We make spraying equipment for field crops and sell it through farm-machinery dealers, who also do the repairs.
They ask for a four-rotor spraying drone that a crew of two can carry in a pickup and refill at the field's edge.

1. It carries 16 litres (16 kg) and sprays up to 7 litres a minute, over a swath of at least 4 m when flown 2 m above the crop. Nozzle caps to ISO 10626.
2. It runs on the pack our dealers stock: 14 cells, 51.8 V, 20 Ah, 6.3 kg, 200 wide, 92 deep and 235 mm high. Each narrow end has an upright groove, 24.5 wide and 6.25 deep; the contacts are in the foot. One person changes it without tools.
3. One pack hovers the full machine for at least 7 minutes.
4. Full thrust is at least 1.7 times the loaded weight.
5. With pack and empty tank it weighs no more than 28 kg.
6. It takes off from a mat 2.5 m square. For the road it fits a space 1,100 mm square and 650 high, without tools or loose parts.
7. It keeps 100 mm clear over stubble, and survives a 3 g landing with a full tank on one side's feet.
8. It stands crop chemicals, dust, sun and hosing down. The filling opening is at least 75 mm clear, and the strainer comes out by hand.
9. It senses obstacles ahead and its height over the crop, and shows the pilot the view forward.
10. Dealers change a motor, propeller or pump with hand keys.
11. We build 2,000 a year, at a works cost of at most 4,000 dollars without the pack. We are a casting, moulding and sheet-metal shop. Our moulds cannot unscrew a threaded core, and we have no aluminium welders.

## Design

**What has to fly**

I allow 18 kg for the machine itself. With the 6.3 kg pack that makes 24.3 kg, and 40.3 kg with a full tank, or 395 N. Each rotor hovers at 99 N. I set full thrust at 190 N a rotor, so 4 × 190 / 395 = 1.92 times the weight.

The pack fixes the energy, so the rotor should be large. Blades that reach 434 mm from the shaft sweep 0.59 m². The induced speed is √(99 / (2 × 1.2 × 0.59)) = 8.4 m/s, which takes 830 W a rotor. With a figure of merit of 0.77 that is 1.08 kW at the shaft, or 3.6 N m at 2,850 rpm. A 762 mm propeller would need 14% more power. A larger one would need more torque, which grows with diameter at a given thrust, and the 80 by 21 mm outrunner I choose is rated at just 3.6 N m. At full thrust it gives 3.6 × 190 / 99 = 6.9 N m, against a peak of 7. It drives the hub directly; a reducer would add wear for no need.

The tank stands higher than the rotors, so the discs must stay outside the body. A diagonal of 1,740 mm between motors keeps the tips 436 mm from the centre, while the nose reaches about 281. The open machine measures 1,230 + 868 = 2,098 mm a side, so the mat is large enough.

**Arms that fold round the body**

Arms that plug in would leave loose parts. If two arms folded onto the same side, they would have to pass each other. So all four fold the same way round, like a pinwheel, 133° each, and snap into soft clips on the frame. A folded motor lies 396 and 284 mm from the centre lines. With both blades turned along the next side, the outermost edge is at 396 + 32 + 45 = 473 mm.

Full thrust bends the joint by 190 N × 0.579 m = 110 N m. A lever clamp is quicker, but its grip depends on how it was last adjusted. I use a threaded sleeve whose 5° cone wedges the frame's half-round tongue against the arm's half shell. It can be drawn 3 mm further as it wears, which takes up 0.27 mm of radius. It leaves its thread after about five turns, then slides back along the tube and stays there. Even if the 8 mm hinge pin took the whole moment, its bushes, about 31 mm apart, would see 3.5 kN, or 46 MPa on 8 by 9.5 mm. They are rated at 250.

The hinge's knuckle is 12.2 mm thick where it leaves the arm, and the sleeve's mouth stands back to clear it. Its fatigue strength is about 140 MPa. If it breaks, a loaded machine can fall on someone, so I allow 140 / 2 = 70 MPa. The load twists it: with the whole moment on the pin it sees about 110,000 / (0.27 × 39 × 12.2²) = 70 MPa of shear, which counts as 70 × √3 = 121 in tension and misses that. Unless the sleeve is shown to take 42% of the moment, the knuckle must be thicker.

The arm tube is 6061 aluminium, 40 by 1.5 mm. Carbon fibre would save about 100 g an arm; the cost limit and the mass in hand decide against it. The tube sees 52 MPa where the hinge's spigot ends, and roughly 64 at the edge of the 14 mm hose hole, against a yield of 276 and a fatigue strength of about 97.

**A frame without welds**

With no welders, I join four sawn box tubes, 25.4 by 38.1 by 1.6, by cast corners whose spigots are bolted inside them. At the frame's corner the thrust's lever has grown to 630 mm, so each rail takes 190 × 0.63 / √2 = 85 N m, roughly 50 MPa across a bolt hole.

There are four corners, sockets, hinges, pods, motor bases and bells to a machine, 8,000 of each a year, which pays for die-casting tools. All are A380 with 2° of draft outside and 0.5 mm left on most of the faces that are machined. The body's sheet parts come at one or two a machine, so they are laser cut from 5052 and bent where needed, with no press tools.

Each leg is one bent tube, 28.6 by 1.6. A 3 g landing on two feet puts 593 N on each. At a lever of at most 86 mm that is 51 N m, or 59 MPa in the tube.

**Liquid in the middle, pack behind**

The tank drops through the frame and rests on the side rails. Its load centre is about 42 mm ahead of the frame's centre and the pack is 107 mm behind: 16 × 42 = 672 against 6.3 × 107 = 674 kg mm. Setting the other parts aside, an empty tank moves the balance back by 28 mm, and the rear rotors then carry 52%. A pack on top would block the vent and raise the centre of gravity.

The tank is rotation-moulded HDPE, because its waist, belly and sump would need costly blow-moulding tools at 2,000 a year. Its necks are moulded plain, threaded on the lathe and spin-welded on. One cap serves both vent and drain. The strainer is a basket that hangs in the filling neck under the cap, and fingers lift it out by its rim. In the outlet it could only come out from below, and as there is no shut-off, an outlet opened too soon would pour crop chemical over the hands. The drain cap still can, and needs a valve that isn't in the model yet. The tank's gaskets are FKM.

The pack slides down two nylon guides with 0.25 mm of play onto floating contacts, and a sprung pin clicks into a hole in its groove. The cradle is folded sheet, hung from the side and rear rails.

**Spray under the rotors**

A boom wide enough for 4 m would have to fold too. I hang a pair of nozzles under each motor instead, about 300 mm below the rotor, so the downwash carries the spray. They point 45° to each side: from 2 m up, the outer axes land 2 × (0.63 + 2.0) = 5.3 m apart. Two bought diaphragm pumps give 4 litres a minute each.

**Wires and hoses through a hinge**

The hinge pin stands 34 mm beside the arm, so folding opens the joint by 2 × 34 × sin 66.5° = 62 mm. The 11 mm harness and 8 mm hose are set to a helix inside the tube, which pays that out. The narrowest bore that both pass is 25.6 mm.

Hover draws 5.5 kW, or about 105 A. Two 16 mm² leads run beside a side rail to a board in the nose, which feeds the four arms. The nose, moulded in ASA against the sun, also holds flight controller and radio, with obstacle radar and camera under its chin. A second radar looks down from under the pack.

Each propeller blade weighs about 90 g and pulls 0.09 × 0.185 × 419² = 2.9 kN at 4,000 rpm. It turns on a 10 mm steel sleeve held at both ends, so the M5 screw carries none of that.

**Building and mending it**

Frame and legs come first, then the finished arms, nose and board. The tank goes in from above and slides forward. Cradle, pumps, hoses, electronics and propellers follow. A motor comes off with four screws and unplugs itself as it lifts. The pumps are screwed from below.

**Check against the brief**

- 16 litres: not shown. 16.3 to the brim is an estimate; the volume has to be worked out, and the tank enlarged if it falls short. Flow: the pumps are rated for 8 litres a minute, but the eight tips must pass 7 / 8 = 0.88 each and have yet to be sized. Swath: 5.3 m by geometry, to be tested in the downwash. ISO 10626 caps: met.
- Pack: size and grooves met; it lifts out by hand once the latch pin is pulled. The latch's hole and the contacts' places are assumed, and have to be checked on the dealers' pack.
- Hover: 1,036 Wh × 0.8 / 5.5 kW = 9 minutes, to be tested.
- Thrust: 1.92 by calculation, to be tested; 1.7 takes 3.6 × 168 / 99 = 6.1 N m of the motor's 7.
- Mass: 24.3 kg estimated, to be weighed.
- Mat: met, 2.1 m. Road size: met, about 950 mm square and 565 high with the cap's tether.
- Ground clearance: met, 114 mm under the suction tee. Landing: the legs hold by calculation, at 59 MPa against a yield of 276; the whole machine needs a drop test.
- Filling opening: met, 80 mm inside the strainer's basket. Strainer: met; it lifts out by hand from above, and the tank need not be drained.
- Chemicals, dust, sun and hosing: to be tested. The motors have only bearing lips and varnish as seals, because cooling air must pass through them. Their phase plugs stand in that air unsealed, and need seals.
- Sensing: met with bought units. Hand keys: met for motor and propeller. A pump must lift 5 mm to clear its shelf, with 6.7 free under the tank, so that change is to be tried, and the lead's gland shortened if it sticks.
- Cost: not costed; the parts list has to be priced against the 4,000 dollars. Aluminium arms, the rotation-moulded tank, laser-cut sheet and shared caps and guides serve it.

Weak spots, all open: with a full tank the motors hover at their rated torque, which falls to 60% as it empties; their heating must be worked out, and a taller stator fitted if it is too much. A loaded machine hangs on the hinges' knuckles, which miss their limit unless the sleeves help. The cradle sways at an estimated 55 Hz; the rotors hover below that, but pass it on the way to 67 Hz at full speed, so its brace must be made stiffer. All three go on the test list.

design.py (build123d, millimetres) builds the pieces and their assembly, and ends with product, the parts list, where each made piece names the folder of its shop programs. Part 1 of 5:

FILE: design.py
"""Four-rotor crop sprayer with a 16 litre tank and arms that fold like a pinwheel."""

import functools
import math

from build123d import *


# ---- Layout. Heights are measured from the plane of the arms.
WHEELBASE = 1740
ARM_HEIGHT = 360
ARM_ANGLES = (225, 315, 45, 135)  # front left, front right, rear right, rear left
HANDS, ROTOR_POSE = (1, -1, 1, -1), (3, 3, 2, 2)  # 1 turns anticlockwise from above
JOINT_R = 291  # from the centre to the arm's joint face
PIN_Y = 34  # the hinge pin stands beside the arm
FOLD = 133
MOTOR_X = WHEELBASE / 2 - JOINT_R
DRAFT = 2  # die castings outside, mouldings
CORE_DRAFT = 3  # die castings inside
STOCK = 0.5  # left on cast faces that are machined
CLEAR = {3: 3.4, 4: 4.5, 5: 5.5}  # ISO 273 clearance holes
PITCH = {3: 0.5, 4: 0.7, 5: 0.8}  # ISO 261 coarse threads
CLINCH = {3: (4.2, 0.9, 6.3, 1.5), 4: (5.4, 0.9, 7.9, 2), 5: (6.4, 0.9, 8.7, 2), 8: (10.5, 2.2, 12.7, 5.5)}  # self-clinching nuts: hole, shank, body, height

# ---- Frame
FRAME = 170  # centre to rail centre
RAIL_W, RAIL_H, RAIL_WALL = 25.4, 38.1, 1.6  # box tube
SPIGOT_ROOT, RAIL_START = 33, 38  # from the corner point; the spigot's root is blended between them
RAIL_LENGTH = 2 * (FRAME - RAIL_START)
SPIGOT_BOLTS = (49, 94)  # from the corner point
SPIGOT_END, SPIGOT_WALL, SPIGOT_RUNG, SPIGOT_PLAY = 101, 4.5, 12, 0.3
MOUNT_AT = FRAME - SPIGOT_BOLTS[1]  # the inner bolts also take nose and cradle
CORNER_X = FRAME * math.sqrt(2) - JOINT_R
BARREL_D, BARREL_BORE, CORNER_MOUTH, BELL_MOUTH = 48, 37, 26, 3
CORNER_WEB, CORNER_RIM, LEG_BOSS_D, LEG_BOSS_FLOOR, LEG_THREAD, LEG_SEAT_D, LEG_SEAT_BORE = 5, 5, 15.4, -26.5, 9, 44, 32
FORK_H, FORK_BACK, FORK_FLOOR, FORK_SIDE = 52, 18, 12, 18
KNUCKLE_R, KNUCKLE_H, FORK_GAP, FORK_MILL = 9, 39, 41.2, 6.35
HINGE_PIN_D, HINGE_PIN_L, BUSH_D, BUSH_L, BUSH_FLANGE_D = 8, 55, 10, 9.5, 15  # pin and sleeve share the thrust's moment; a bush takes at most 3.5 kN
PIN_FLOAT = 0.2  # the pin's nut locks a washer on its shoulder and cannot squeeze the fork
PIN_END = FORK_H / 2 - HINGE_PIN_L  # the lower cheek, which thrust pulls on, has a boss down to here
CLIP_W, CLIP_WALL, CLIP_MOUTH, CLIP_ROOT = 22, 10, 34, 3  # 55 Shore D: the tube spreads each jaw by 3, and it takes over 10 N m to swing the arm out
CLIP_NECK, CLIP_SHOULDER, CLIP_RIM, CLIP_RIBS = (66, 17), 110, 3.5, (39, 62)  # where the stem is narrowest, and the angle at which it meets the jaws
CLIP_AT = FRAME - SPIGOT_BOLTS[0]
LIMITER_D, LIMITER_FLANGE = 8, 1  # bushes that let the frame's bolts clamp metal where they pass plastic

# ---- Legs
LEG_D, LEG_WALL, LEG_BEND, LEG_TILT = 28.575, 1.6, 60, 15.5
LEG_X, LEG_Z = -57, -34  # the leg's top, from the joint face
SOCKET_D, SOCKET_L, SOCKET_FLANGE, SOCKET_SCREW_Y, SOCKET_SLIT = 37, 42, 6, 27, 2
SOCKET_LUG_X, SOCKET_LUG_Z, SOCKET_LUG_W = 22, -33, 10
SOCKET_BORE = LEG_D + 0.1

# ---- Arm
TUBE_D, TUBE_WALL, TUBE_START, TUBE_LENGTH = 40, 1.5, 60, 472
TONGUE_L, JOINT_PLAY = 40, 0.1
SLEEVE_START, SLEEVE_L, SLEEVE_D, SLEEVE_TAIL_D, SLEEVE_TAPER = 16, 54, 57, 45, 17  # the hinge's knuckle fills the room before the sleeve's mouth
SLEEVE_FLUTES, FLUTE_R, FLUTE_DEPTH = 12, 5, 1.5
THREAD_D, THREAD_PITCH, THREAD_START, THREAD_RELIEF, SLEEVE_TURNS = 45, 3, 46, 41, 9.8  # M45 x 3
SLEEVE_THREAD_END, TAKE_UP = 58, 3  # nothing but the tongue stops the sleeve, which can be drawn so much further as it wears
LAND, LOCK_D, LOCK_PLAY, CONE_TIP_D = (14, 22), 49, 0.1, 46.3  # the sleeve's mouth is parallel and slides on the hinge's land; its cone takes the tongue alone
CONE_START = LAND[1] + TAKE_UP
HINGE_L, HINGE_BORE, GLUE = 118, 29, 0.15
TUBE_PIN_X, TUBE_PIN_D, TUBE_PIN_L = 67, 4, 5
HOSE_D, HOSE_BORE, HOSE_EXIT, HOSE_HOLE, PUSH_IN = 8, 5, 390, 14, 12
COIL_START, COIL_PITCH, COIL_FULL, COIL_CLOSE, HARNESS_COIL_R, HOSE_COIL_R = 130, 104, 150, (455, 520), 12, 14  # slack for the fold

# ---- Pod, about the motor's axis
POD_D, POD_BOTTOM, POD_TOP, POD_WALL, POD_EDGE = 88, -20, 18, 2.5, 3
NECK_L, NECK_D, NECK_GAP, NECK_SCREW_X, NECK_SCREW_Y, NECK_LUG = 84, 47, 1, (-77, -55), 25.5, 8
BLEND_X, BLEND_ANGLE, NECK_RIB = -49, 21, 3.5  # shoulders lead the neck into the drum, and a rib stands between its screws
BLEND_CORE = (-41, 22.5)
PEG_X, PEG_D, TUBE_STOP = -66, 5, -46
INLETS, INLET_PITCH, INLET_W, INLET_L, INLET_Y = 4, 8.5, 5.5, 15, 28  # cooling air enters the pod's floor on both sides
MOTOR_SCREW_AT, MOTOR_BOSS_D = 23.5, 9
ESC_L, ESC_W, ESC_H, ESC_SEAT = 58, 34, 11, 5.5
ESC_PEGS, ESC_PEG_D, ESC_PEG_H = ((-20, 0), (20, 0)), 4, 2.5  # they put the controller's socket under the motor's plug
ESC_TOP, ESC_BOOT = POD_BOTTOM + ESC_SEAT + ESC_H, 8
LENS_W, LENS_H, LENS_Z, LENS_PROUD, LENS_WALL, LENS_BEZEL = 32, 19, -3, 3, 1.5, 0.6
ROD_X, ROD_D, ROD_WALL, ROD_TOP, ROD_BOTTOM = 16, 15.875, 1.2, -20, -145
MOUNT_D, MOUNT_L, MOUNT_FLANGE_D, MOUNT_FLANGE, MOUNT_SCREW_R, MOUNT_PIN_Z = 21, 50, 36, 5, 14, -42
MOUNT_SCREW_ANGLES = (60, 180, 300)
ROD_SLOT_Z, ROD_SLOT_L, ROD_SLOT_W = -91, 24, 9
HOSE_SLOPE, HOSE_CORNER_Z, UNION_AT, UNION_L, UNION_D = 18, -88, 43, 38, 13
NOZZLE_Z, NOZZLE_Y_Z, NOZZLE_SPREAD, NOZZLE_BRANCH = -131, -69, 45, 30
VALVE_Z, VALVE_D, Y_COLLAR_D, Y_COLLAR_H, Y_WING = -29, 35, 26, 18, 19

# ---- Motor, hub and blades
BASE_BOTTOM, BASE_TOP, BASE_RING_D, BEARING_TUBE_D, BEARING_TOP = 12, 21, 56, 36, 46
BEARING_ID, BEARING_OD, BEARING_W, BEARING_RACE, BEARING_SHOULDER = 12, 28, 8, 17.1, 24  # 6001
BEARING_SEAT, BEARING_SLIDE = BEARING_OD - 0.02, BEARING_OD + 0.01  # N7 for the lower bearing, which takes the thrust; H7 for the upper one
PRELOAD_OD, PRELOAD_ID, PRELOAD_T, PRELOAD_H = 27.6, 23, 0.3, 1.4  # wave washer under the upper bearing, 3.4 high when free
LOWER_SHOULDER, UPPER_SHOULDER = BASE_BOTTOM + BEARING_W, BEARING_TOP - BEARING_W - PRELOAD_H
WINDOW_R, WINDOW_W, WINDOW_ARC, PHASE_WEB = 34, 8, 46, 3  # three windows lead air to the coils; the fourth has a floor for the phase leads
PHASE_HOLE_D, PHASE_D, PHASE_PITCH, PHASE_ARC = 6, 4.5, 8, 28  # three leads of 4 mm2
PHASE_FACE, PLUG_GAP, PLUG_EAR, PLUG_EAR_ARC, BULLET_D, BULLET_L = 0, 0.3, 3, 58, 4, 7  # their plug is screwed under the base, and mates as the motor is set on its pod
STATOR_D, STATOR_Z, STATOR_H, STATOR_SLOTS, MAGNETS = 80, 23.5, 21, 36, 42
YOKE_Z, YOKE_BORE, MAGNET_BORE, BELL_SPIGOT = 21.7, 85, 81, 1.5
BELL_RIM, BELL_TOP, BELL_BOSS_D, BELL_WALL = 50, 54, 40, 2.5
VENTS, VENT_R, VENT_W, VENT_FLOOR = 12, 40, 14.287, 47  # notches in the bell's rim, which fling the cooling air out
SHAFT_HEAD_D, SHAFT_HEAD_H, SHAFT_PRESS, SHAFT_THREAD, SPACER_D = 18, 3, 0.04, 11, 15.875
HUB_SCREW_AT, HUB_BLOCK, HUB_H, HUB_T, HUB_PLATE_T, HUB_EYE_R, PIVOT_X = 11, 31, 10, 5, 3.04, 12, 32
PIVOT_D, PIVOT_SPIGOT_D, PIVOT_HEAD_D, PIVOT_HEAD_H, PIVOT_THREAD = 10, 8, 14, 1.5, 12
BLADE_WASHER_T, BLADE_EYE_R, BLADE_EYE_T, BLADE_BOSS_D, BLADE_EYE_H, BLADE_BORE, WAVE_GAP = 2, 15, 6.2, 18, 11, 10.2, 0.7
PIVOT_L = BLADE_WASHER_T + BLADE_EYE_H + WAVE_GAP
HUB_TOP = BELL_TOP + HUB_T + PIVOT_L
BLADE_Z = BELL_TOP + HUB_T + BLADE_WASHER_T + BLADE_EYE_H / 2
BLADE_RANGE = (-102, 106)  # until the root meets the hub
# From the pivot: span, leading edge ahead, trailing edge behind, pitch angle, thickness, height of the leading edge, fullness (0 an aerofoil, 1 a rounded bar)
# The sections' middles lie 2 above the eye's, so that the blade's own pull of 3 kN bends it against the thrust
BLADE_ROWS = (
    (3, 14, 14, 0, 5.8, 0, 1), (18, 13, 14, 2, 6.1, 0.6, 1), (40, 13, 19, 11, 6.2, 3.3, 0.8), (70, 16, 33, 18, 6.2, 7.5, 0.3), (105, 19, 45, 20, 6, 10.5, 0), (150, 20, 44, 17, 5, 9.5, 0),
    (200, 17, 37, 14, 4.5, 7.5, 0), (260, 12, 32, 11, 3.5, 5.5, 0), (320, 8, 28, 9, 3, 3.5, 0), (370, 5, 24, 8, 2.5, 2, 0), (392, 3, 19, 7, 2, 1, 0), (402, 1, 11, 7, 1.5, 1, 0),
)
BLADE_EDGE = 1

# ---- Nose and tank
TOP, CROWN_X, SHOULDER_ANGLE, BODY_X, SHELF = 130, 110, 24.5, 200, 27
NOSE_WALL, NOSE_EDGE, NOSE_REAR, SEAM, GASKET_T = 3, 6, -127, 53, 2
NOSE_SPACER_D, NOSE_SPACER = 12, 8  # the sensor bracket ties the chin to the underside of the front rail
NOSE_CROWN, NOSE_BROW, NOSE_LIP, NOSE_CHIN = (CROWN_X, -205, TOP), (122, -249, 78), (122, -250, SEAM), (124, -225, -RAIL_H / 2 - NOSE_SPACER)
NOSE_TEMPLE, NOSE_CHEEK, NOSE_JAW, NOSE_EAR = (187, -172, 95), (179, -217, SEAM), (171, -221, 34), (195, NOSE_REAR, SEAM)
CHIN_REAR, CHIN_LEFT, CHIN_RIGHT, SCOOP = -185, ((-136, -185), (-158, -222)), ((170, -207), (134, -194)), ((-155, -221), (-10, -242))
NOSE_TAB_AT, NOSE_TAB_W, NOSE_TAB_T, NOSE_SCREW_Z = (22, 70), 14, 3, 61
NOSE_FOOT_D = 20
NOSE_RIB_X, NOSE_RIB_T, NOSE_RIB_FRONT, NOSE_RIB_TOP = 114, 1.5, -212, 50  # beside the board; they carry the tray's rear from the chin
UPSTAND_H, UPSTAND_OUT, UPSTAND_IN, WEEP, WEEP_D = 7, 3.3, 4.7, (50, -216), 3  # a lip stands behind the gasket all round, and the chin drains
HARNESS_D, LEAD_D, MAST_LEAD_D, SIGNAL_D = 11, 7, 4, 3  # cables
GROMMET_Y, HARNESS_HOLE, LUG_HOLE, LEAD_HOLE = -146, 24, 18, 12  # each lets its plug or lug through
FRONT_WAY, REAR_WAY, LEAD_WAY, SPRAY_WAY, RADAR_WAY, CAMERA_WAY, ANTENNA_WAY = 97, 70, 16, 49, -48, 35, 123  # the grommets, from the middle
HARNESS_WAYS, LEAD_WAYS, SIGNAL_WAYS = (-FRONT_WAY, FRONT_WAY, REAR_WAY, -REAR_WAY), (LEAD_WAY, -LEAD_WAY), (RADAR_WAY, CAMERA_WAY, -ANTENNA_WAY)
BREATHER_AT = (0, -FRAME)
NOSE_HOLES = [(x, GROMMET_Y, d) for ways, d in ((HARNESS_WAYS, HARNESS_HOLE), (LEAD_WAYS, LUG_HOLE), ((*SIGNAL_WAYS, SPRAY_WAY, ANTENNA_WAY), LEAD_HOLE)) for x in ways] + [(*BREATHER_AT, LEAD_HOLE)]
PILOT_X = 55
TANK_WALL, TANK_EDGE, TANK_FRONT, TANK_REAR, WAIST_X = 3, 10, -123, 56, 139
TANK_RIB_X, TANK_RIB_W, TANK_RIB_DEPTH, TANK_RIB_Z, TANK_RIB_FLANK = 32, 12, 22, (-130, 92), 25  # two hollow ribs keep the rear wall off the battery
TANK_X, TANK_LEDGE, TANK_BOTTOM, BELLY_FRONT, BELLY_CORNER, WAIST_CORNER = 146, -40, -130, -184, 40, 22
SUMP_X, SUMP_FOOT_X, SUMP_BOTTOM, SUMP_FRONT, SUMP_BLEND = 88, 58, -178, BELLY_FRONT + 4, 4
SUMP_STEP = 2  # the sump's rear wall stands ahead of the belly's, so that its blend runs all round
SUMP_SHOULDER, CHEEK_X, CHANNEL_TOP, CHANNEL_DEPTH = -127, 126, -70, 8  # a channel runs over the sump and slants down between it and the belly's cheeks
GROOVE_Y, GROOVE_H, TOE_X, TOE_PLAY, KEEPER_W, KEEPER_LIP = 42.5, 14, 114, 1.5, 30, 16
NECKS_Y = -40
FILLER_X, FILLER_Z, FILLER_TILT, FILLER_D, FILLER_MOUTH, FILLER_NECK_H = -188, 156, 29, 104, 88, 22
STUB_L, PLINTH_D, PLINTH_DROP, PLINTH_FLARE, COLLAR_WINDOW = 58, 112, 14, 8, (32, 7)
CAP_D, CAP_H, CAP_WALL, CAP_RIBS, COLLAR_D, COLLAR_H, SEAL_T = 118, 20.5, 3, 24, 112, 12, 1.6
NECK_PITCH, NECK_THREAD, NECK_WALL, NECK_FLANGE = 3, 12, 4.2, 2.5
VENT_X, VENT_NECK_D, VENT_NECK_H, VENT_MOUTH, VENT_CAP_D, VENT_RIBS, VENT_HOLE, VENT_BORE = 56, 50, 19, 25, 61, 12, 8, 4
SENSOR_SEAL, SENSOR_STUD, SENSOR_PLUG = 1.2, 10, 13  # the seal is a 1.5 mm washer, squeezed
OUTLET_Y, OUTLET_D, OUTLET_L, OUTLET_RIBS, OUTLET_PORT = -105, 46, 32, 8, 13.157  # G1/4
OUTLET_NECK_D, STRAINER_D, STRAINER_L = 36, 83, 85
PAD_ROWS, PAD_L, PAD_W, PAD_T = (-101, -42, 17), 16, 18, 8  # solid rubber, centred on the full tank's weight
MAST_X, MAST_Y, MAST_TOP, MAST_FOOT, MAST_HEAD, MAST_WALL = 155, 76, 118, (56, 33), (34, 28), 2.5
MAST_SCREW_X, MAST_SCREW_Y, MAST_GUSSET_Y, MAST_GUSSET_H = -36, 9, 14.2, 24
ANTENNA_D, ANTENNA_H = 22, 41
SMA_D, SMA_PITCH, SMA_MATE, JACK_FLAT, JACK_THREAD, JACK_BODY, JACK_NUT, COAX_PLUG = 6.35, 0.706, 4.5, 5.9, 11.4, 14, 2, 18  # SMA, 1/4-36
AERIAL_Y, AERIAL_TAB, TAIL_AERIAL, NOSE_AERIAL = 198, 24, (10, 115), (9, 52)  # the radio's aerials: one hangs behind the rear rail, one stands under the cover
COMPASS, COMPASS_HOLE = (28, 22, 4), 10.5

# ---- Battery bay and spray gear
SHEET, BEND_R = 2.66, 3  # 5052 sheet
BATTERY_W, BATTERY_D, BATTERY_H, BATTERY_Y = 200, 92, 235, 107  # 14 cells, 20 Ah
CRADLE_X, CRADLE_FOOT_X, CRADLE_FLOOR, CRADLE_Y, CRADLE_FLANGE_Y = 102, 60, -170, (61, 141), (44, 92)
GUIDE_W, GUIDE_H, GUIDE_WALL, GUIDE_Z, GUIDE_LEAD, GUIDE_PLAY, GUIDE_SCREW_Z = 24, 8, 3, (-135, -4), 28, 0.25, (-122, -44)  # rails that run in the pack's grooves
GROOVE_X = CRADLE_X - GUIDE_H - GUIDE_PLAY
LATCH_Z, LATCH_TRAVEL, LATCH_THREAD, BATTERY_FOOT, BATTERY_RAMP = -75, 4, 15, 3, 30
BRACE_Y, BRACE_STRUT, BRACE_SCREWS = 126, 22, ((-16, 134), (16, 134))
WING_X, WING_Z, WING_SCREW_X, WING_SCREW_Z = 127, (-150, -34), 119, (-42, -62)  # each hanger's rear edge is bent out and screwed to the brace
STAY_Y, STAY_HEAD_X, STAY_KNEE, STAY_STUD_Y, STAY_STUD_Z, STAY_STUD_L = (61, 88), 159.5, -148, (74.5, 133), -159, 15
KEEL_ROOT, KEEL_TIP = 34, 16  # depth of a stay's keel under the shelf
DOCK_X, DOCK, DOCK_SCREW_X, CONTACT_X, CONTACT_FLOAT, CONTACT_ROOT = -20, (56, 30, 27), 12, 14, 1, 8  # the battery's socket
SHELF_T = 3.42
SHELF_TOP, SHELF_UNDER = CRADLE_FLOOR - SHEET, CRADLE_FLOOR - SHEET - SHELF_T
SHELF_X, SHELF_INNER, SHELF_NECK, SHELF_SCREWS = 147, 91, 64, ((-70, 74), (70, 74), (-70, 128), (70, 128))
PUMPS = ((-120, -118), (120, -70))  # middles of the pump heads
PUMP_H, PUMP_W, PUMP_INLET_X, PUMP_SCREWS = 36, 54, 11, ((-19, 34), (19, 34), (-19, 62), (19, 62))
PUMP_SEAT = (23, 72)  # behind the middle of the head
METER_D, METER_L, METER_PORT_Z, ELBOW_Y, ELBOW_SLOPE = 29, 45, -26, 23, 36
METER_SEAL, METER_NUT, METER_STUD = 1.7, 5, 8.5  # adjustable stud to ISO 1179-3: the port is aimed, then the nut is drawn up
HEIGHT_RADAR, SPRAY_HUB, PUMP_LEAD_Y, PUMP_LEAD_HOLE, PUMP_GLAND = (64, 46), (48, 46), 48, 9, 5
TEE_Z, TEE_L, TEE_D, SUCTION_D, SUCTION_BORE = -237, 57, 15, 10, 7
RADAR_X, RADAR_Z, RADAR_W, RADAR_H, RADAR_T, RADAR_LUGS = -46, -69, 104, 78, 18, ((-57, 33), (57, 33), (-57, -8), (57, -8))
CAMERA_X, CAMERA_Z, CAMERA_W, CAMERA_H, CAMERA_T = 72, -70, 64, 38, 22
BRACKET_Y, BRACKET_SCREW_X, BRACKET_SCREW_Y, BRACKET_TAB_W = -209, (-70, 0, 70), -194, 20
CAMERA_SCREW_X = 14
LOOP_D, LOOP_BAND, LOOP_REACH, LOOP_DROP = 15, 1.4, 15.5, 20  # cable clamps on the stays, so far down from their heads
TIE_Y, TIE_W, TIE_T = -12, 4.8, 1.3  # ties keep harness and hose on the side rails, clear of the tank

# ---- Inside the nose
BOARD_W, BOARD_D, BOARD_CORNER, BOARD_T, BOARD_Y, BOARD_Z, VOLTS = 224, 72, 3, 2.4, -199, 40, 51.8
BOARD_ROWS, POST_X, BOARD_SCREW_X = (-13, 29), 30, ((FRONT_WAY + REAR_WAY) / 2, 96)
BOARD_POSTS = [(side * POST_X, y) for y in BOARD_ROWS for side in (-1, 1)]
BOARD_SCREWS = [(side * x, y) for x, y in zip(BOARD_SCREW_X, BOARD_ROWS) for side in (-1, 1)]
MOTOR_SOCKETS = [(x, -15) for x in HARNESS_WAYS]  # in the order of the arms
THROTTLE_SOCKETS = [(x - math.copysign(12, x), -22) for x in HARNESS_WAYS]
XT90, XT90_PITCH, XT90_HOLE, XT90_H = (10.4, 21), 10.9, 6.2, 30
BATTERY_TERMINALS, TERMINAL, TERMINAL_H, LUG_T, LUG_L, LUG_D = ((18, 2), (-18, 2)), 16, 13.5, 2, 26, 9  # plus, minus
LUG_BARREL, LUG_SLEEVE_D, LUG_SLEEVE_L = 13, 10.4, 16
SHROUD_WALL, SHROUD_PLAY, SHROUD_CHANNEL = 1.8, 0.2, 11  # the channel's underside passes over the board's parts
TERMINAL_HOLE, TERMINAL_PINS = 1.5, [(2.54 * (i - 2.5), 2.54 * (j - 2.5)) for i in range(6) for j in range(6)]
SPRAY_SOCKET, CAMERA_SOCKET, RADAR_SOCKET, RADIO_SOCKET = (SPRAY_WAY, 9), (CAMERA_WAY, 18), (RADAR_WAY, 9), (-56, 27)
CONTROLLER_SOCKETS = ((-45, -22), (-45, -4), (45, -22), (45, -4))  # throttles, CAN, and the two supplies
PILLAR_H, POST_H, DECK_W, DECK_D, DECK_T, DAMPER_T = 50, 25, 70, 58, 2.5, 5
CONTROLLER, CONTROLLER_PORTS, RECEIVER, RECEIVER_AT = (48, 56, 20), (-21, -7, 7, 21), (44, 34, 14), (148, -166)
DECK_Z = BOARD_Z + BOARD_T + POST_H

UP = (Align.CENTER, Align.CENTER, Align.MIN)
DOWN = (Align.CENTER, Align.CENTER, Align.MAX)


def tan(degrees):
    return math.tan(math.radians(degrees))


def polar(radius, degrees):
    return radius * math.cos(math.radians(degrees)), radius * math.sin(math.radians(degrees))


def square(half):
    return [(half, half), (-half, half), (-half, -half), (half, -half)]


def turn(corners, axis=Axis.Z, mode=Mode.ADD):
    """Revolves a half section: corners are (radius, place along the axis)."""
    with BuildSketch(Plane.XZ) as half:
        Polygon(*[(r, s) if axis.direction.Z else (s, r) for r, s in corners], align=None)
    return revolve(half.sketch, axis, mode=mode)


def post(d, height):
    """A round boss with draft both ways from the parting."""
    narrow = d / 2 - height / 2 * tan(DRAFT)
    Cone(d / 2, narrow, height / 2, align=UP)
    Cone(narrow, d / 2, height / 2, align=DOWN)


def cored(d, height):
    """A hole that two tapered pins leave, which meet at the parting."""
    narrow = d / 2 - height / 2 * tan(DRAFT)
    Cone(narrow, d / 2, height / 2, align=UP, mode=Mode.SUBTRACT)
    Cone(d / 2, narrow, height / 2, align=DOWN, mode=Mode.SUBTRACT)


def drill(at, along, d, depth):
    """A plain hole from a point, along a direction."""
    with Locations(Plane(at, z_dir=along)):
        Cylinder(d / 2, depth, align=UP, mode=Mode.SUBTRACT)


def blind_thread(at, along, d, depth):
    """A tapped hole, drilled three pitches deeper than its thread."""
    drill(at, along, d, depth)
    drill(at, along, d - PITCH[d], depth + 3 * PITCH[d])


def facet(a, b, c):
    """The plane through three corners that run anticlockwise as seen from outside."""
    return Plane(a, z_dir=(Vector(b) - Vector(a)).cross(Vector(c) - Vector(a)))


def wall(a, b, lean):
    """An upright plane from a to b with the outside on the right, that leans inward as it rises."""
    out = Vector(b[1] - a[1], a[0] - b[0], 0).normalized()
    return Plane(a, z_dir=out + Vector(0, 0, tan(lean)))


def both_sides(*planes):
    return [Plane((side * p.origin.X, p.origin.Y, p.origin.Z), z_dir=(side * p.z_dir.X, p.z_dir.Y, p.z_dir.Z)) for p in planes for side in (1, -1)]


def level(z, way):
    return Plane((0, 0, z), z_dir=(0, 0, way))


def faceted(planes, edge=0, inset=0):
    """The convex body behind these planes, with rounded edges; an inset gives the room inside its wall."""
    with BuildPart() as body:
        Box(900, 900, 900)
        for plane in planes:
            split(bisect_by=plane.offset(-(edge or inset)), keep=Keep.BOTTOM)
        if edge:
            offset(amount=edge - inset, kind=Kind.ARC)
    return body.part


# ---------------------------------------------------------------- Frame and legs
LEG_SEAT = Plane((LEG_X, 0, LEG_Z), x_dir=(1, 0, tan(LEG_TILT)), z_dir=(-tan(LEG_TILT), 0, 1))
TONGUE_FLAT = Plane((TONGUE_L, STOCK, 0), z_dir=(tan(DRAFT), 1, 0))  # as cast; tongue and half shell are milled to meet on y = 0
LEG_BOSSES = [(LEG_X - 2.3, side * SOCKET_SCREW_Y) for side in (1, -1)]
FORK_MILL_Y, FORK_MILL_X = PIN_Y - KNUCKLE_R, -KNUCKLE_R - 0.5


def on_rail(along, across, side):
    """A point of the corner, given along and across the rail on that side."""
    return CORNER_X + (across - along) / math.sqrt(2), side * (along + across) / math.sqrt(2)


CORNER_END = on_rail(SPIGOT_ROOT, -RAIL_W / 2, 1)[0]


def corner_way(beyond=1):
    """Half section of the way for harness and hose through the corner."""
    step = LEG_X - 8
    return [(0, CORNER_END - beyond), (CORNER_MOUTH / 2 - 0.2, CORNER_END - beyond), (CORNER_MOUTH / 2 + 0.7, step), (BARREL_BORE / 2 - 1.3, step + 8), (BARREL_BORE / 2, TONGUE_L), (BARREL_BORE / 2, TONGUE_L + beyond), (0, TONGUE_L + beyond)]


def fork_room(length=KNUCKLE_R + 1):
    """The gap of the fork as cast."""
    with BuildPart() as room:
        with BuildSketch(Plane.YZ.offset(-FORK_FLOOR)):
            with Locations((FORK_SIDE + 20, 0)):
                RectangleRounded(40, FORK_GAP - 3, 2)
        extrude(amount=FORK_FLOOR + length, taper=-CORE_DRAFT)
    return room.part


def bell_mouth(x, bore, way):
    """Rounds the edge of a bore that ends at x and runs on this way, for harness and hose to slide over."""
    with BuildPart() as mouth:
        with BuildSketch():
            with Locations((x, 0)):
                Rectangle(BELL_MOUTH, bore / 2 + BELL_MOUTH, align=(Align.MIN if way > 0 else Align.MAX, Align.MIN))
            with Locations((x + way * BELL_MOUTH, bore / 2 + BELL_MOUTH)):
                Circle(BELL_MOUTH, mode=Mode.SUBTRACT)
        revolve(axis=Axis.X)
    return mouth.part


def corner_mouth():
    """The bell mouth on the side of the hinge pin; the tongue stands on the other."""
    with BuildPart() as mouth:
        add(bell_mouth(-JOINT_PLAY, BARREL_BORE - 1.4, -1))
        split(bisect_by=TONGUE_FLAT, keep=Keep.TOP)
    return mouth.part


def cone_r(x):
    """Radius of the locking cone, so far from the joint face."""
    return (LOCK_D + (CONE_TIP_D - LOCK_D) * (x - CONE_START) / (TONGUE_L - CONE_START)) / 2


def tongue_profile(stock=0):
    crest = CONE_START + 1
    return [(BARREL_D / 2, -JOINT_PLAY), (BARREL_D / 2, crest - cone_r(crest) + BARREL_D / 2), (cone_r(crest) + stock, crest + stock), (CONE_TIP_D / 2 + stock, TONGUE_L)]


def spigot():
    """A ladder of two side walls, a web and rungs, which fills the rail from wall to wall. X runs along the rail from the corner point."""
    wide, high = RAIL_W / 2 - RAIL_WALL - SPIGOT_PLAY, RAIL_H / 2 - RAIL_WALL - SPIGOT_PLAY / 2
    with BuildPart() as ladder:
        for along, y, z in ((SPIGOT_ROOT - 1, RAIL_W / 2 - 0.3, RAIL_H / 2 - 0.2), (RAIL_START, wide, high), (SPIGOT_END - 3, wide, high), (SPIGOT_END, wide - 1, high - 1)):
            with BuildSketch(Plane.YZ.offset(along)):
                flank = y - (z - 1) * tan(DRAFT)
                half = [(flank - 1, z), (flank, z - 1), (y, 0), (flank, 1 - z), (flank - 1, -z)]
                Polygon(*half, *[(-u, v) for u, v in half[::-1]], align=None)
        loft(ruled=True)
        add(faceted([Plane((SPIGOT_END, 0, 0), z_dir=(1, 0, way * tan(DRAFT))) for way in (1, -1)]), mode=Mode.INTERSECT)
        first, last = SPIGOT_BOLTS
        for way in (1, -1):
            with BuildSketch(Plane.XY.offset(way * CORNER_WEB / 2)):
                with Locations(((first + last) / 2, 0)):
                    RectangleRounded(last - first - SPIGOT_RUNG, 2 * (wide - SPIGOT_WALL), 3)
            extrude(amount=way * RAIL_H / 2, taper=-DRAFT, mode=Mode.SUBTRACT)
        with Locations(*[(along, 0) for along in SPIGOT_BOLTS]):
            cored(CLEAR[5] - STOCK, 2 * high + 0.2)
    return ladder.part


def make_corner(cast=False):
    with BuildPart() as corner:
        with BuildSketch() as outline:
            Polygon(on_rail(SPIGOT_ROOT, -RAIL_W / 2, -1), on_rail(SPIGOT_ROOT, RAIL_W / 2, -1), (LEG_X + 5, -SOCKET_SCREW_Y - 3), (LEG_X + 14, -BARREL_D / 2 + 5),
                    (CORNER_RIM - FORK_BACK, 0), (CORNER_RIM - FORK_BACK, PIN_Y + KNUCKLE_R - 1), on_rail(SPIGOT_ROOT, RAIL_W / 2, 1), on_rail(SPIGOT_ROOT, -RAIL_W / 2, 1), align=None)
        extrude(amount=RAIL_H / 2, both=True, taper=DRAFT)
        for way in (1, -1):  # cored to a rim and a web
            with BuildPart(mode=Mode.SUBTRACT) as core:
                with BuildSketch(Plane.XY.offset(way * CORNER_WEB / 2)) as pocket:
                    offset(outline.sketch, -CORNER_RIM, kind=Kind.INTERSECTION)
                    fillet(pocket.vertices(), 1.5)
                extrude(amount=way * RAIL_H / 2, taper=-DRAFT)
                fillet(core.edges().group_by(Axis.Z)[0 if way > 0 else -1], 1)
        with BuildSketch():  # the fork
            Polygon((-FORK_BACK, 2), (-1, 2), (-1, PIN_Y + KNUCKLE_R + 0.9), (-FORK_BACK, PIN_Y + KNUCKLE_R + 0.9), align=None)
        extrude(amount=FORK_H / 2, both=True, taper=DRAFT)
        for way in (1, -1):
            with BuildSketch(Plane.XY.offset(way * FORK_H / 2)):
                with Locations((-FORK_BACK / 2 - 0.5, FORK_SIDE - 6)):
                    RectangleRounded(10, 9, 2)
            extrude(amount=-way * 5, taper=CORE_DRAFT, mode=Mode.SUBTRACT)
        with Locations((-1, PIN_Y)):
            post(2 * KNUCKLE_R + 2, FORK_H)
            Cone(KNUCKLE_R + 1 + (PIN_END + PIN_FLOAT) * tan(DRAFT), KNUCKLE_R + 1, -PIN_END - PIN_FLOAT, align=DOWN)
        add(fork_room(), mode=Mode.SUBTRACT)
        with Locations(*[Plane((CORNER_X, 0, 0), x_dir=(-1, side, 0)) for side in (1, -1)]):
            add(spigot())
        for side in (1, -1):  # each ladder's side walls run on to the barrel and the leg's boss
            for way in (1, -1):
                with BuildSketch(Plane((CORNER_X, 0, way * CORNER_WEB / 2), x_dir=(-1, side, 0), z_dir=(0, 0, 1))):
                    with Locations((SPIGOT_BOLTS[0] - SPIGOT_RUNG / 2, 0)):
                        RectangleRounded(18, 10.6, 5, align=(Align.MAX, Align.CENTER))
                extrude(amount=way * RAIL_H / 2, taper=-DRAFT, mode=Mode.SUBTRACT)
        with BuildPart():  # seat of the leg: a ring over the whole of the socket's flange, and two bosses
            with Locations((LEG_X, 0)):
                Cone(LEG_SEAT_D / 2 - 1.5, LEG_SEAT_D / 2, 8 - LEG_Z, align=DOWN)
                Cone(LEG_SEAT_BORE / 2 + 1, LEG_SEAT_BORE / 2 - 1, 8 - LEG_Z, align=DOWN, mode=Mode.SUBTRACT)
            with BuildSketch():  # this rib stands on the tube's end
                with Locations((LEG_X, 0)):
                    RectangleRounded(7, 2 * SOCKET_SCREW_Y, 2)
            extrude(amount=LEG_Z - 8, taper=DRAFT)
            with BuildSketch():  # webs tie the bosses to the ring
                with Locations(*[(x, y - math.copysign(5, y)) for x, y in LEG_BOSSES]):
                    RectangleRounded(12.4, 10, 2)
            extrude(amount=LEG_Z - 8, taper=DRAFT)
            with Locations(*LEG_BOSSES):
                Cone(LEG_BOSS_D / 2 - 1.5, LEG_BOSS_D / 2, 8 - LEG_Z, align=DOWN)
                Cone(LEG_BOSS_D / 2, LEG_BOSS_D / 2 - 0.6, RAIL_H / 2, align=UP)
            split(bisect_by=LEG_SEAT, keep=Keep.TOP)
        turn([(0, CORNER_END + 2), (RAIL_H / 2 - 2, CORNER_END + 2), (RAIL_H / 2 - 1, LEG_X - 10), (BARREL_D / 2 + 0.5, LEG_X + 4), (BARREL_D / 2 + 0.5, -FORK_FLOOR), (BARREL_D / 2, -JOINT_PLAY), (0, -JOINT_PLAY)], Axis.X)
        with BuildPart():  # the tongue, which the sleeve's cone wedges against the hinge's half shell
            turn([(0, -JOINT_PLAY), *tongue_profile(STOCK * cast), (0, TONGUE_L)], Axis.X)
            split(bisect_by=TONGUE_FLAT if cast else Plane.ZX, keep=Keep.BOTTOM)
        turn(corner_way(), Axis.X, Mode.SUBTRACT)
        add(corner_mouth(), mode=Mode.SUBTRACT)
        with Locations(*[(x, y, LEG_BOSS_FLOOR) for x, y in LEG_BOSSES]):
            Cone(LEG_BOSS_D / 2 - 4, LEG_BOSS_D / 2 - 2.7, RAIL_H / 2 - LEG_BOSS_FLOOR, align=UP, mode=Mode.SUBTRACT)
        if not cast:
            with BuildSketch(Plane.YZ.offset(FORK_MILL_X)):
                with Locations(*[(FORK_MILL_Y + 15, way * (FORK_GAP - FORK_MILL) / 2) for way in (1, -1)]):
                    SlotCenterToCenter(30, FORK_MILL)
            extrude(amount=3 * KNUCKLE_R, mode=Mode.SUBTRACT)
            drill((0, PIN_Y, FORK_H / 2), (0, 0, -1), HINGE_PIN_D + 0.02, HINGE_PIN_L)
            for side in (1, -1):
                for s in SPIGOT_BOLTS:
                    drill((*on_rail(s, 0, side), RAIL_H / 2), (0, 0, -1), CLEAR[5], RAIL_H)
                drill(LEG_SEAT.from_local_coords((0, side * SOCKET_SCREW_Y, 0)), LEG_SEAT.z_dir, 5, LEG_THREAD)
    return corner.part


RAIL_HOLES = [side * s for side in (-1, 1) for s in (MOUNT_AT, CLIP_AT)]


def make_rail():
    with BuildPart() as rail:
        with BuildSketch(Plane.YZ):
            RectangleRounded(RAIL_W, RAIL_H, 2 * RAIL_WALL)
            RectangleRounded(RAIL_W - 2 * RAIL_WALL, RAIL_H - 2 * RAIL_WALL, RAIL_WALL, mode=Mode.SUBTRACT)
        extrude(amount=RAIL_LENGTH / 2, both=True)
        with Locations(*[(x, 0) for x in RAIL_HOLES]):
            Hole(CLEAR[5] / 2)
    return rail.part


def folded_arm():
    """How far outside its rail's centre the folded arm passes the clip."""
    pin = Vector(JOINT_R, PIN_Y).rotate(Axis.Z, ARM_ANGLES[0])
    axis = pin + Vector(0, -PIN_Y).rotate(Axis.Z, ARM_ANGLES[0] + FOLD)
    return -(axis.Y + (CLIP_AT - axis.X) * tan(ARM_ANGLES[0] + FOLD)) - FRAME


CLIP_REACH = folded_arm()


def make_arm_clip(moulded=False):
    """X runs outward from the rail's centre, Z along the rail."""
    jaw, half = TUBE_D / 2 + 0.2, RAIL_H / 2
    middle = jaw + CLIP_WALL / 2
    opening = math.degrees(math.asin((CLIP_MOUTH + CLIP_WALL) / 2 / middle))
    back = Vector(CLIP_REACH, 0) + Vector(polar(jaw + CLIP_WALL - 0.2, CLIP_SHOULDER))
    flank = [(RAIL_W / 2 + 4, half + CLIP_ROOT), (RAIL_W / 2 + 22, half), CLIP_NECK, (back.X, back.Y)]
    mirrored = lambda corners: [(x, -y) for x, y in corners] + corners[::-1]
    with BuildPart() as clip:
        with BuildSketch():
            Polygon(*mirrored([(RAIL_W / 2, half), (-9, half), (-9, half + CLIP_ROOT), *flank]), align=None)
            with Locations((CLIP_REACH, 0)):
                Circle(jaw + 1, mode=Mode.SUBTRACT)
            with BuildLine(mode=Mode.PRIVATE):
                jaws = CenterArc((CLIP_REACH, 0), middle, opening, 360 - 2 * opening)
            SlotArc(jaws, CLIP_WALL)
        extrude(amount=CLIP_W / 2, both=True, taper=0.6)
        for way in (1, -1):  # the stem is cored to a web
            with BuildSketch(Plane.XY.offset(way * CLIP_RIM / 2)) as pockets:
                Polygon(*mirrored([(x, y - CLIP_RIM) for x, y in flank]), align=None)
                with Locations((CLIP_REACH, 0)):
                    Circle(jaw + CLIP_WALL - 1.6, mode=Mode.SUBTRACT)
                with Locations(*[(x, 0) for x in CLIP_RIBS]):
                    Rectangle(CLIP_RIM, RAIL_H + 2 * CLIP_ROOT, mode=Mode.SUBTRACT)
                fillet(pockets.vertices(), 0.8)
            extrude(amount=way * CLIP_W / 2, taper=-1, mode=Mode.SUBTRACT)
        if not moulded:
            drill((0, RAIL_H, 0), (0, -1, 0), LIMITER_D, 2 * RAIL_H)
    return clip.part


def leg_corners():
    """Top and foot of the right leg's front half, and of its rear half."""
    top, floor = (JOINT_R + LEG_X) / math.sqrt(2), LEG_D / 2 - ARM_HEIGHT
    foot = top + (LEG_Z - floor) * tan(LEG_TILT) / math.sqrt(2)
    return [(top, -top, LEG_Z), (foot, -foot, floor), (foot, foot, floor), (top, top, LEG_Z)]


def make_leg():
    with BuildPart() as leg:
        with BuildLine() as path:
            FilletPolyline(*leg_corners(), radius=LEG_BEND)
        top, foot = map(Vector, leg_corners()[:2])
        with BuildSketch(Plane(top, z_dir=foot - top)):
            Circle(LEG_D / 2)
            Circle(LEG_D / 2 - LEG_WALL, mode=Mode.SUBTRACT)
        sweep(path=path.wire())
    return leg.part


def make_leg_socket(cast=False):
    with BuildPart() as socket:
        with BuildSketch():
            RectangleRounded(SOCKET_D + 4, 2 * SOCKET_SCREW_Y + 15, 12)
        extrude(amount=-SOCKET_FLANGE, taper=DRAFT)
        Cone(SOCKET_D / 2 - 0.6, SOCKET_D / 2 + 0.9, SOCKET_L, align=DOWN)
        fillet(socket.edges(Select.NEW).filter_by_position(Axis.Z, -SOCKET_FLANGE - 0.1, 0.1 - SOCKET_FLANGE), 1)
        with BuildSketch():
            with Locations((SOCKET_LUG_X - 3, 0)):
                RectangleRounded(20, SOCKET_LUG_W + 2.7, 4)
        extrude(amount=-SOCKET_L, taper=DRAFT)
        with BuildSketch():  # a rib of the core leads the slit
            with Locations((LEG_D / 2, 0)):
                RectangleRounded(12.5, 4.6, 1.6)
        extrude(amount=-SOCKET_L, taper=1.5, mode=Mode.SUBTRACT)
        if cast:
            Cone(LEG_D / 2 - 1.7, LEG_D / 2 - 0.4, SOCKET_L, align=DOWN, mode=Mode.SUBTRACT)
        else:
            Hole(SOCKET_BORE / 2)
            with Locations((0, SOCKET_SCREW_Y), (0, -SOCKET_SCREW_Y)):
                Hole(CLEAR[5] / 2)
            with Locations((SOCKET_LUG_X, 0, 0)):
                Box(SOCKET_D, SOCKET_SLIT, 3 * SOCKET_L, mode=Mode.SUBTRACT)
            drill((SOCKET_LUG_X, SOCKET_LUG_W, SOCKET_LUG_Z), (0, -1, 0), CLEAR[4], 2 * SOCKET_LUG_W)
            for side in (1, -1):  # spot faces for the clamp screw and its nut
                drill((SOCKET_LUG_X, side * SOCKET_LUG_W / 2, SOCKET_LUG_Z), (0, side, 0), 9, SOCKET_LUG_W)
    return socket.part


# ---------------------------------------------------------------- Arm
SHELL_FLAT = Plane((0, -STOCK, 0), z_dir=(tan(DRAFT), 1, 0))  # as cast


def hinge_profile(stock=0):
    """Outside of the hinge, from the joint face: barrel, land, a waist that the sleeve's cone never touches, relief, thread, spigot."""
    spigot, land, crest, ring = TUBE_D / 2 - TUBE_WALL - GLUE, (LOCK_D - LOCK_PLAY) / 2, THREAD_D / 2, TONGUE_L + 1
    shell = [(BARREL_D / 2, 0), (BARREL_D / 2, LAND[0] - land + BARREL_D / 2), (land + stock, LAND[0] + stock), (land + stock, LAND[1]), (crest + stock, CONE_START + stock)]
    if stock:
        return [*shell, (crest + stock, TUBE_START + stock), (spigot + stock, TUBE_START + 1.5), (spigot + stock, HINGE_L + stock)]
    return [*shell, (crest, ring), (THREAD_RELIEF / 2, ring), (THREAD_RELIEF / 2, THREAD_START), (crest, THREAD_START), (crest, TUBE_START - 1.5), (crest - 1.5, TUBE_START), (spigot, TUBE_START), (spigot, HINGE_L - 1), (spigot - 1, HINGE_L)]


def hinge_way(beyond=1):
    return [(0, -beyond), (HINGE_BORE / 2 + 3.5, -beyond), (HINGE_BORE / 2 + 3.5, 0), (HINGE_BORE / 2, TUBE_START), (HINGE_BORE / 2 + 1.4, HINGE_L + STOCK), (HINGE_BORE / 2 + 1.4, HINGE_L + beyond), (0, HINGE_L + beyond)]


def make_hinge(cast=False):
    with BuildPart() as hinge:
        outline = hinge_profile(STOCK * cast)
        turn([(0, 0), *outline, (0, outline[-1][1])], Axis.X)
        add(faceted([SHELL_FLAT if cast else Plane.ZX, Plane.YZ.offset(TONGUE_L + JOINT_PLAY)]), mode=Mode.SUBTRACT)
        with BuildSketch():
            Polygon((0.8, 8), (SLEEVE_START - TAKE_UP, 8), (SLEEVE_START - TAKE_UP, PIN_Y - 8), (KNUCKLE_R - 1, PIN_Y), (0.8, PIN_Y), align=None)
        extrude(amount=KNUCKLE_H / 2, both=True, taper=DRAFT)
        with Locations((0, PIN_Y)):
            post(2 * KNUCKLE_R, KNUCKLE_H)
            cored(BUSH_D - STOCK, KNUCKLE_H)
        turn(hinge_way(), Axis.X, Mode.SUBTRACT)
        add(bell_mouth(0, HINGE_BORE + 6.4, 1), mode=Mode.SUBTRACT)
        if not cast:
            drill((0, PIN_Y, KNUCKLE_H / 2), (0, 0, -1), BUSH_D, KNUCKLE_H)
            drill((TUBE_PIN_X, 0, TUBE_D / 2), (0, 0, -1), TUBE_PIN_D - 0.02, TUBE_D)
    return hinge.part


def sleeve_section():
    """The extruded profile that the sleeve is cut from."""
    with BuildSketch() as section:
        Circle(SLEEVE_D / 2)
        with PolarLocations(SLEEVE_D / 2 + FLUTE_R - FLUTE_DEPTH, SLEEVE_FLUTES):
            Circle(FLUTE_R, mode=Mode.SUBTRACT)
        Circle(TUBE_D / 2 - 1, mode=Mode.SUBTRACT)
    return section.sketch

SLEEVE_THREAD = THREAD_START - SLEEVE_START, SLEEVE_THREAD_END - SLEEVE_START
SLEEVE_MOUTH = [(LOCK_D / 2 + 0.5, 0), (LOCK_D / 2, 0.5), (LOCK_D / 2, CONE_START - SLEEVE_START), (CONE_TIP_D / 2, TONGUE_L - SLEEVE_START), (CONE_TIP_D / 2, SLEEVE_THREAD[0])]
SLEEVE_RELIEF_END, SLEEVE_TAIL_BORE = TUBE_START - SLEEVE_START + TAKE_UP, TUBE_D + 0.6


def make_sleeve():
    with BuildPart() as sleeve:
        extrude(sleeve_section(), SLEEVE_L)
        turn([(SLEEVE_D / 2 + 1, SLEEVE_L - SLEEVE_TAPER), (SLEEVE_D / 2, SLEEVE_L - SLEEVE_TAPER), (SLEEVE_TAIL_D / 2, SLEEVE_L), (SLEEVE_D / 2 + 1, SLEEVE_L)], mode=Mode.SUBTRACT)
        turn([(SLEEVE_D / 2 - 2, 0), (SLEEVE_D / 2 + 1, 0), (SLEEVE_D / 2 + 1, 3)], mode=Mode.SUBTRACT)
        turn([(0, 0), *SLEEVE_MOUTH, (THREAD_D / 2, SLEEVE_THREAD[0]), (THREAD_D / 2, SLEEVE_THREAD[1]),
              (CONE_TIP_D / 2, SLEEVE_THREAD[1]), (CONE_TIP_D / 2, SLEEVE_RELIEF_END), (SLEEVE_TAIL_BORE / 2, SLEEVE_RELIEF_END), (SLEEVE_TAIL_BORE / 2, SLEEVE_L), (0, SLEEVE_L)], mode=Mode.SUBTRACT)
    return sleeve.part


def make_arm_tube():
    with BuildPart() as tube:
        with BuildSketch(Plane.YZ.offset(TUBE_START)):
            Circle(TUBE_D / 2)
            Circle(TUBE_D / 2 - TUBE_WALL, mode=Mode.SUBTRACT)
        extrude(amount=TUBE_LENGTH)
        drill((TUBE_PIN_X, 0, TUBE_D / 2), (0, 0, -1), TUBE_PIN_D + 0.2, TUBE_D)
        drill((HOSE_EXIT, 0, 0), (0, 0, -1), HOSE_HOLE, TUBE_D)
        drill((MOTOR_X + PEG_X, 0, 0), (0, 0, 1), PEG_D + 0.2, TUBE_D)
    return tube.part


POD_PARTING = -NECK_GAP / 2
NECK_SCREWS = [(x, side * NECK_SCREW_Y) for x in NECK_SCREW_X for side in (1, -1)]
MOUNT_SCREWS = [polar(MOUNT_SCREW_R, a) for a in MOUNT_SCREW_ANGLES]
POD_BORE = POD_D - 2 * POD_WALL - 1.2
LENS_SEAT_R, LAMP_CONE_D = POD_D / 2 + 0.3, 8
POD_INLETS = [((k - (INLETS - 1) / 2) * INLET_PITCH, side * INLET_Y) for k in range(INLETS) for side in (1, -1)]


def pod_outside():
    with BuildPart() as drum:
        turn([(0, POD_BOTTOM), (POD_D / 2 - 0.4, POD_BOTTOM), (POD_D / 2 + 0.3, POD_PARTING), (POD_D / 2 - 0.3, POD_TOP), (0, POD_TOP)])
        fillet(drum.edges().filter_by(GeomType.CIRCLE).sort_by(Axis.Z)[0], POD_EDGE)
    return drum.part


def half_clamp(inner_end, shoulder):
    """Half of the clamp on the tube, from its joint face downward."""
    with BuildPart() as clamp:
        with BuildSketch():
            with Locations(((inner_end - NECK_L) / 2, 0)):
                Rectangle(NECK_L + inner_end, NECK_D + 2)
        extrude(amount=-NECK_D / 2, taper=DRAFT)
        with Locations((-NECK_L / 2, 0, -POD_PARTING)):
            Cylinder(NECK_D / 2, 2 * NECK_L, rotation=(0, 90, 0), mode=Mode.INTERSECT)
        with BuildSketch():
            with Locations(*[(x, 0) for x in NECK_SCREW_X]):
                SlotCenterToCenter(2 * NECK_SCREW_Y, 10, rotation=90)
        extrude(amount=-NECK_LUG, taper=DRAFT)
        with BuildSketch():
            flank = [(x, NECK_SCREW_Y + (x - BLEND_X) * tan(BLEND_ANGLE)) for x in (inner_end, BLEND_X)]
            Polygon(*flank, *[(x, -y) for x, y in flank[::-1]], align=None)
            with Locations((sum(NECK_SCREW_X) / 2, 0)):
                RectangleRounded(NECK_RIB, 2 * NECK_SCREW_Y + 2, 1)
        extrude(amount=-shoulder, taper=DRAFT)
        with Locations((-NECK_L / 2, 0, -POD_PARTING)):
            Cylinder(TUBE_D / 2, 2 * NECK_L, rotation=(0, 90, 0), mode=Mode.SUBTRACT)
    return clamp.part


def make_pod(cast=False):
    with BuildPart() as pod:
        add(pod_outside())
        with Locations((0, 0, POD_PARTING)):
            add(half_clamp(-POD_D / 2 + 13, POD_PARTING - POD_BOTTOM - POD_EDGE))
        with Locations(*[(BLEND_CORE[0], side * BLEND_CORE[1], POD_BOTTOM) for side in (1, -1)]):
            Cone(3, 2.3, 13, align=UP, mode=Mode.SUBTRACT)
        with BuildPart():  # the wall at the tube's end
            with Locations((-POD_D / 2 + 10, 0, 0)):
                Cylinder(TUBE_D / 2 + 0.2, POD_D / 4 + 4, rotation=(0, -90, 0), align=UP)
            add(faceted([Plane((TUBE_STOP + 1, 0, 0), z_dir=(-1, 0, tan(CORE_DRAFT))), level(POD_PARTING, 1), level(POD_BOTTOM, -1)]), mode=Mode.INTERSECT)
        with BuildPart(mode=Mode.SUBTRACT) as room:
            with Locations((0, 0, POD_TOP)):
                Cone(POD_BORE / 2 - 1.1, POD_BORE / 2, POD_TOP - POD_BOTTOM - POD_WALL, align=DOWN)
            fillet(room.edges().filter_by(GeomType.CIRCLE).sort_by(Axis.Z)[0], 1.5)
        with BuildSketch(Plane.XY.offset(POD_BOTTOM + 1)):
            RectangleRounded(ESC_L + 2, ESC_W + 5, 4)
        extrude(amount=ESC_SEAT - 1, taper=CORE_DRAFT)
        with Locations(*[(x, y, POD_BOTTOM + ESC_SEAT) for x, y in ESC_PEGS]):
            Cone(ESC_PEG_D / 2, ESC_PEG_D / 2 - 0.3, ESC_PEG_H, align=UP)
        with Locations(*[(x, y, BASE_BOTTOM) for x, y in square(MOTOR_SCREW_AT)]):
            Cone(MOTOR_BOSS_D / 2 + 0.8, MOTOR_BOSS_D / 2 - 0.3, BASE_BOTTOM - POD_BOTTOM - 1, align=DOWN)
        with Locations(*[(x, y, POD_BOTTOM) for x, y in square(MOTOR_SCREW_AT)]):
            Cone(2, 1.4, 12, align=UP, mode=Mode.SUBTRACT)  # cored leads for the screw holes
        with BuildSketch(Plane.XY.offset(POD_BOTTOM)):
            with Locations(*POD_INLETS):
                SlotOverall(INLET_L, INLET_W, rotation=90)
        extrude(amount=POD_WALL + 1, taper=CORE_DRAFT, mode=Mode.SUBTRACT)
        if not cast:
            with Locations(*square(MOTOR_SCREW_AT)):
                Hole(CLEAR[4] / 2)
            with Locations(*NECK_SCREWS):
                Hole(4 / 2)
            with Locations(*[(ROD_X + x, y) for x, y in MOUNT_SCREWS]):
                Hole(3 / 2)
            drill((TUBE_STOP - 1, 0, POD_PARTING), (1, 0, 0), HARNESS_HOLE, 11)
            with Locations(Plane((LENS_SEAT_R, 0, LENS_Z), z_dir=(1, 0, 0))):
                CounterSinkHole(5.1 / 2, LAMP_CONE_D / 2, 7, 90)
    return pod.part


def make_pod_cap(cast=False):
    """Drawn as it lies in its die, with the joint face on top."""
    with BuildPart() as cap:
        add(half_clamp(-POD_D / 2 + 7, POD_TOP + POD_PARTING))
        Cone(POD_D / 2 + 1.5, POD_D / 2 + 0.6, NECK_D / 2, align=DOWN, mode=Mode.SUBTRACT)
        with Locations((PEG_X, 0, -TUBE_D / 2)):
            Cone(PEG_D / 2, PEG_D / 2 - 0.3, 3.5, align=UP)  # clocks the pod on the tube
        if not cast:
            with Locations(*NECK_SCREWS):
                Hole(CLEAR[4] / 2)
    return cap.part


def make_lamp_lens():
    """Z runs outward from the pod's axis."""
    with BuildPart() as lens:
        for inset, mode in ((0, Mode.ADD), (LENS_WALL, Mode.SUBTRACT)):
            with BuildPart(mode=mode):
                with BuildSketch(Plane.XY.offset(POD_D / 2 - 6)):
                    RectangleRounded(LENS_H - 2 * inset, LENS_W - 2 * inset, 4 - inset)
                extrude(amount=12, taper=DRAFT)
                Cylinder(LENS_SEAT_R + LENS_PROUD - inset, POD_D, rotation=(0, 90, 0), mode=Mode.INTERSECT)
        with BuildPart():  # a raised bezel round the face
            with BuildSketch(Plane.XY.offset(POD_D / 2 - 6)):
                RectangleRounded(LENS_H, LENS_W, 4)
            extrude(amount=12, taper=DRAFT)
            with BuildSketch(Plane.XY.offset(POD_D / 2 - 6)):
                RectangleRounded(LENS_H - 2 * LENS_WALL, LENS_W - 2 * LENS_WALL, 4 - LENS_WALL)
            extrude(amount=12, mode=Mode.SUBTRACT)
            Cylinder(LENS_SEAT_R + LENS_PROUD + LENS_BEZEL, POD_D, rotation=(0, 90, 0), mode=Mode.INTERSECT)
        Cylinder(LENS_SEAT_R, POD_D, rotation=(0, 90, 0), mode=Mode.SUBTRACT)
    return lens.part


def make_rod_mount(moulded=False):
    with BuildPart() as mount:
        turn([(ROD_D / 2 + 0.5, 0), (MOUNT_FLANGE_D / 2, 0), (MOUNT_FLANGE_D / 2 - 0.1, -MOUNT_FLANGE), (MOUNT_D / 2 + 0.4, -MOUNT_FLANGE), (MOUNT_D / 2 - 0.2, -MOUNT_L), (ROD_D / 2 + 0.1, -MOUNT_L)])
        with Locations(*MOUNT_SCREWS):
            Hole(CLEAR[3] / 2)
        if not moulded:
            drill((0, MOUNT_D, MOUNT_PIN_Z), (0, -1, 0), 3, 2 * MOUNT_D)
    return mount.part


def make_drop_rod():
    with BuildPart() as rod:
        with BuildSketch(Plane.XY.offset(ROD_TOP)):
            Circle(ROD_D / 2)
            Circle(ROD_D / 2 - ROD_WALL, mode=Mode.SUBTRACT)
        extrude(amount=ROD_BOTTOM - ROD_TOP)
        with BuildSketch(Plane.YZ):
            with Locations((0, ROD_SLOT_Z)):
                SlotOverall(ROD_SLOT_L, ROD_SLOT_W, rotation=90)
        extrude(amount=-ROD_D, mode=Mode.SUBTRACT)
        drill((0, ROD_D, POD_BOTTOM + MOUNT_PIN_Z), (0, -1, 0), 2.97, 2 * ROD_D)
    return rod.part


# ---------------------------------------------------------------- Motor and propeller
def base_profile():
    """Outside of the motor base, from the top of the bearing tube to its foot."""
    tube, spigot = BEARING_TUBE_D / 2 - 0.02, POD_BORE / 2 - 0.4
    return [(tube - 0.5, BEARING_TOP), (tube, BEARING_TOP - 0.5), (tube, STATOR_Z), (tube + 2, STATOR_Z), (tube + 2.3, BASE_TOP), (POD_D / 2 - 0.2, BASE_TOP), (POD_D / 2, POD_TOP), (spigot, POD_TOP), (spigot - 0.3, BASE_BOTTOM),
            (BASE_RING_D / 2 + 0.4, BASE_BOTTOM), (BASE_RING_D / 2, POD_TOP), (tube + 0.4, POD_TOP), (tube, BASE_BOTTOM)]


PHASE_HOLES = [(k * PHASE_PITCH, math.sqrt(WINDOW_R**2 - (k * PHASE_PITCH) ** 2)) for k in (-1, 0, 1)]


PLUG_SCREWS = [polar(WINDOW_R, 90 + side * PLUG_EAR_ARC / 2) for side in (1, -1)]


def base_window(angle, arc, width=WINDOW_W):
    with BuildSketch() as window:
        SlotArc(Edge.make_circle(WINDOW_R, start_angle=angle - arc / 2, end_angle=angle + arc / 2), width)
    return window.sketch


def make_motor_base(cast=False):
    with BuildPart() as base:
        seat, slide, low, high = BEARING_SEAT / 2, BEARING_SLIDE / 2, LOWER_SHOULDER, UPPER_SHOULDER
        if cast:
            tube = BEARING_TUBE_D / 2
            turn([(tube + STOCK / 2, BEARING_TOP + STOCK), (tube + 2 * STOCK, STATOR_Z + STOCK), (tube + 1.95, STATOR_Z + STOCK), *base_profile()[4:],
                  (seat - STOCK / 2, BASE_BOTTOM), (seat - 1.5 * STOCK, low - STOCK), (BEARING_SHOULDER / 2 - STOCK / 2, low - STOCK), (BEARING_SHOULDER / 2 - 1.5 * STOCK, (low + high) / 2),
                  (BEARING_SHOULDER / 2 - STOCK / 2, high + STOCK), (seat - 1.5 * STOCK, high + STOCK), (seat - STOCK / 2, BEARING_TOP + STOCK)])
        else:
            turn([*base_profile(), (seat + 0.4, BASE_BOTTOM), (seat, BASE_BOTTOM + 0.4), (seat, low), (BEARING_SHOULDER / 2, low), (BEARING_SHOULDER / 2, high), (slide, high), (slide, BEARING_TOP - 0.4), (slide + 0.4, BEARING_TOP)])
        for angle in (0, 90, 180, 270):
            floor, window = (PHASE_WEB, base_window(angle, PHASE_ARC)) if angle == 90 else (0, base_window(angle, WINDOW_ARC))
            extrude(Plane.XY.offset(POD_TOP) * window, BASE_TOP - POD_TOP, taper=-CORE_DRAFT, mode=Mode.SUBTRACT)
            extrude(Plane.XY.offset(POD_TOP - floor) * window, BASE_BOTTOM - POD_TOP, taper=-CORE_DRAFT, mode=Mode.SUBTRACT)
        if not cast:
            with Locations(*square(MOTOR_SCREW_AT)):
                Hole(4 / 2)
            with Locations(*PHASE_HOLES):
                Hole(PHASE_HOLE_D / 2)
            with Locations(*PLUG_SCREWS):
                Hole(3 / 2)
    return base.part
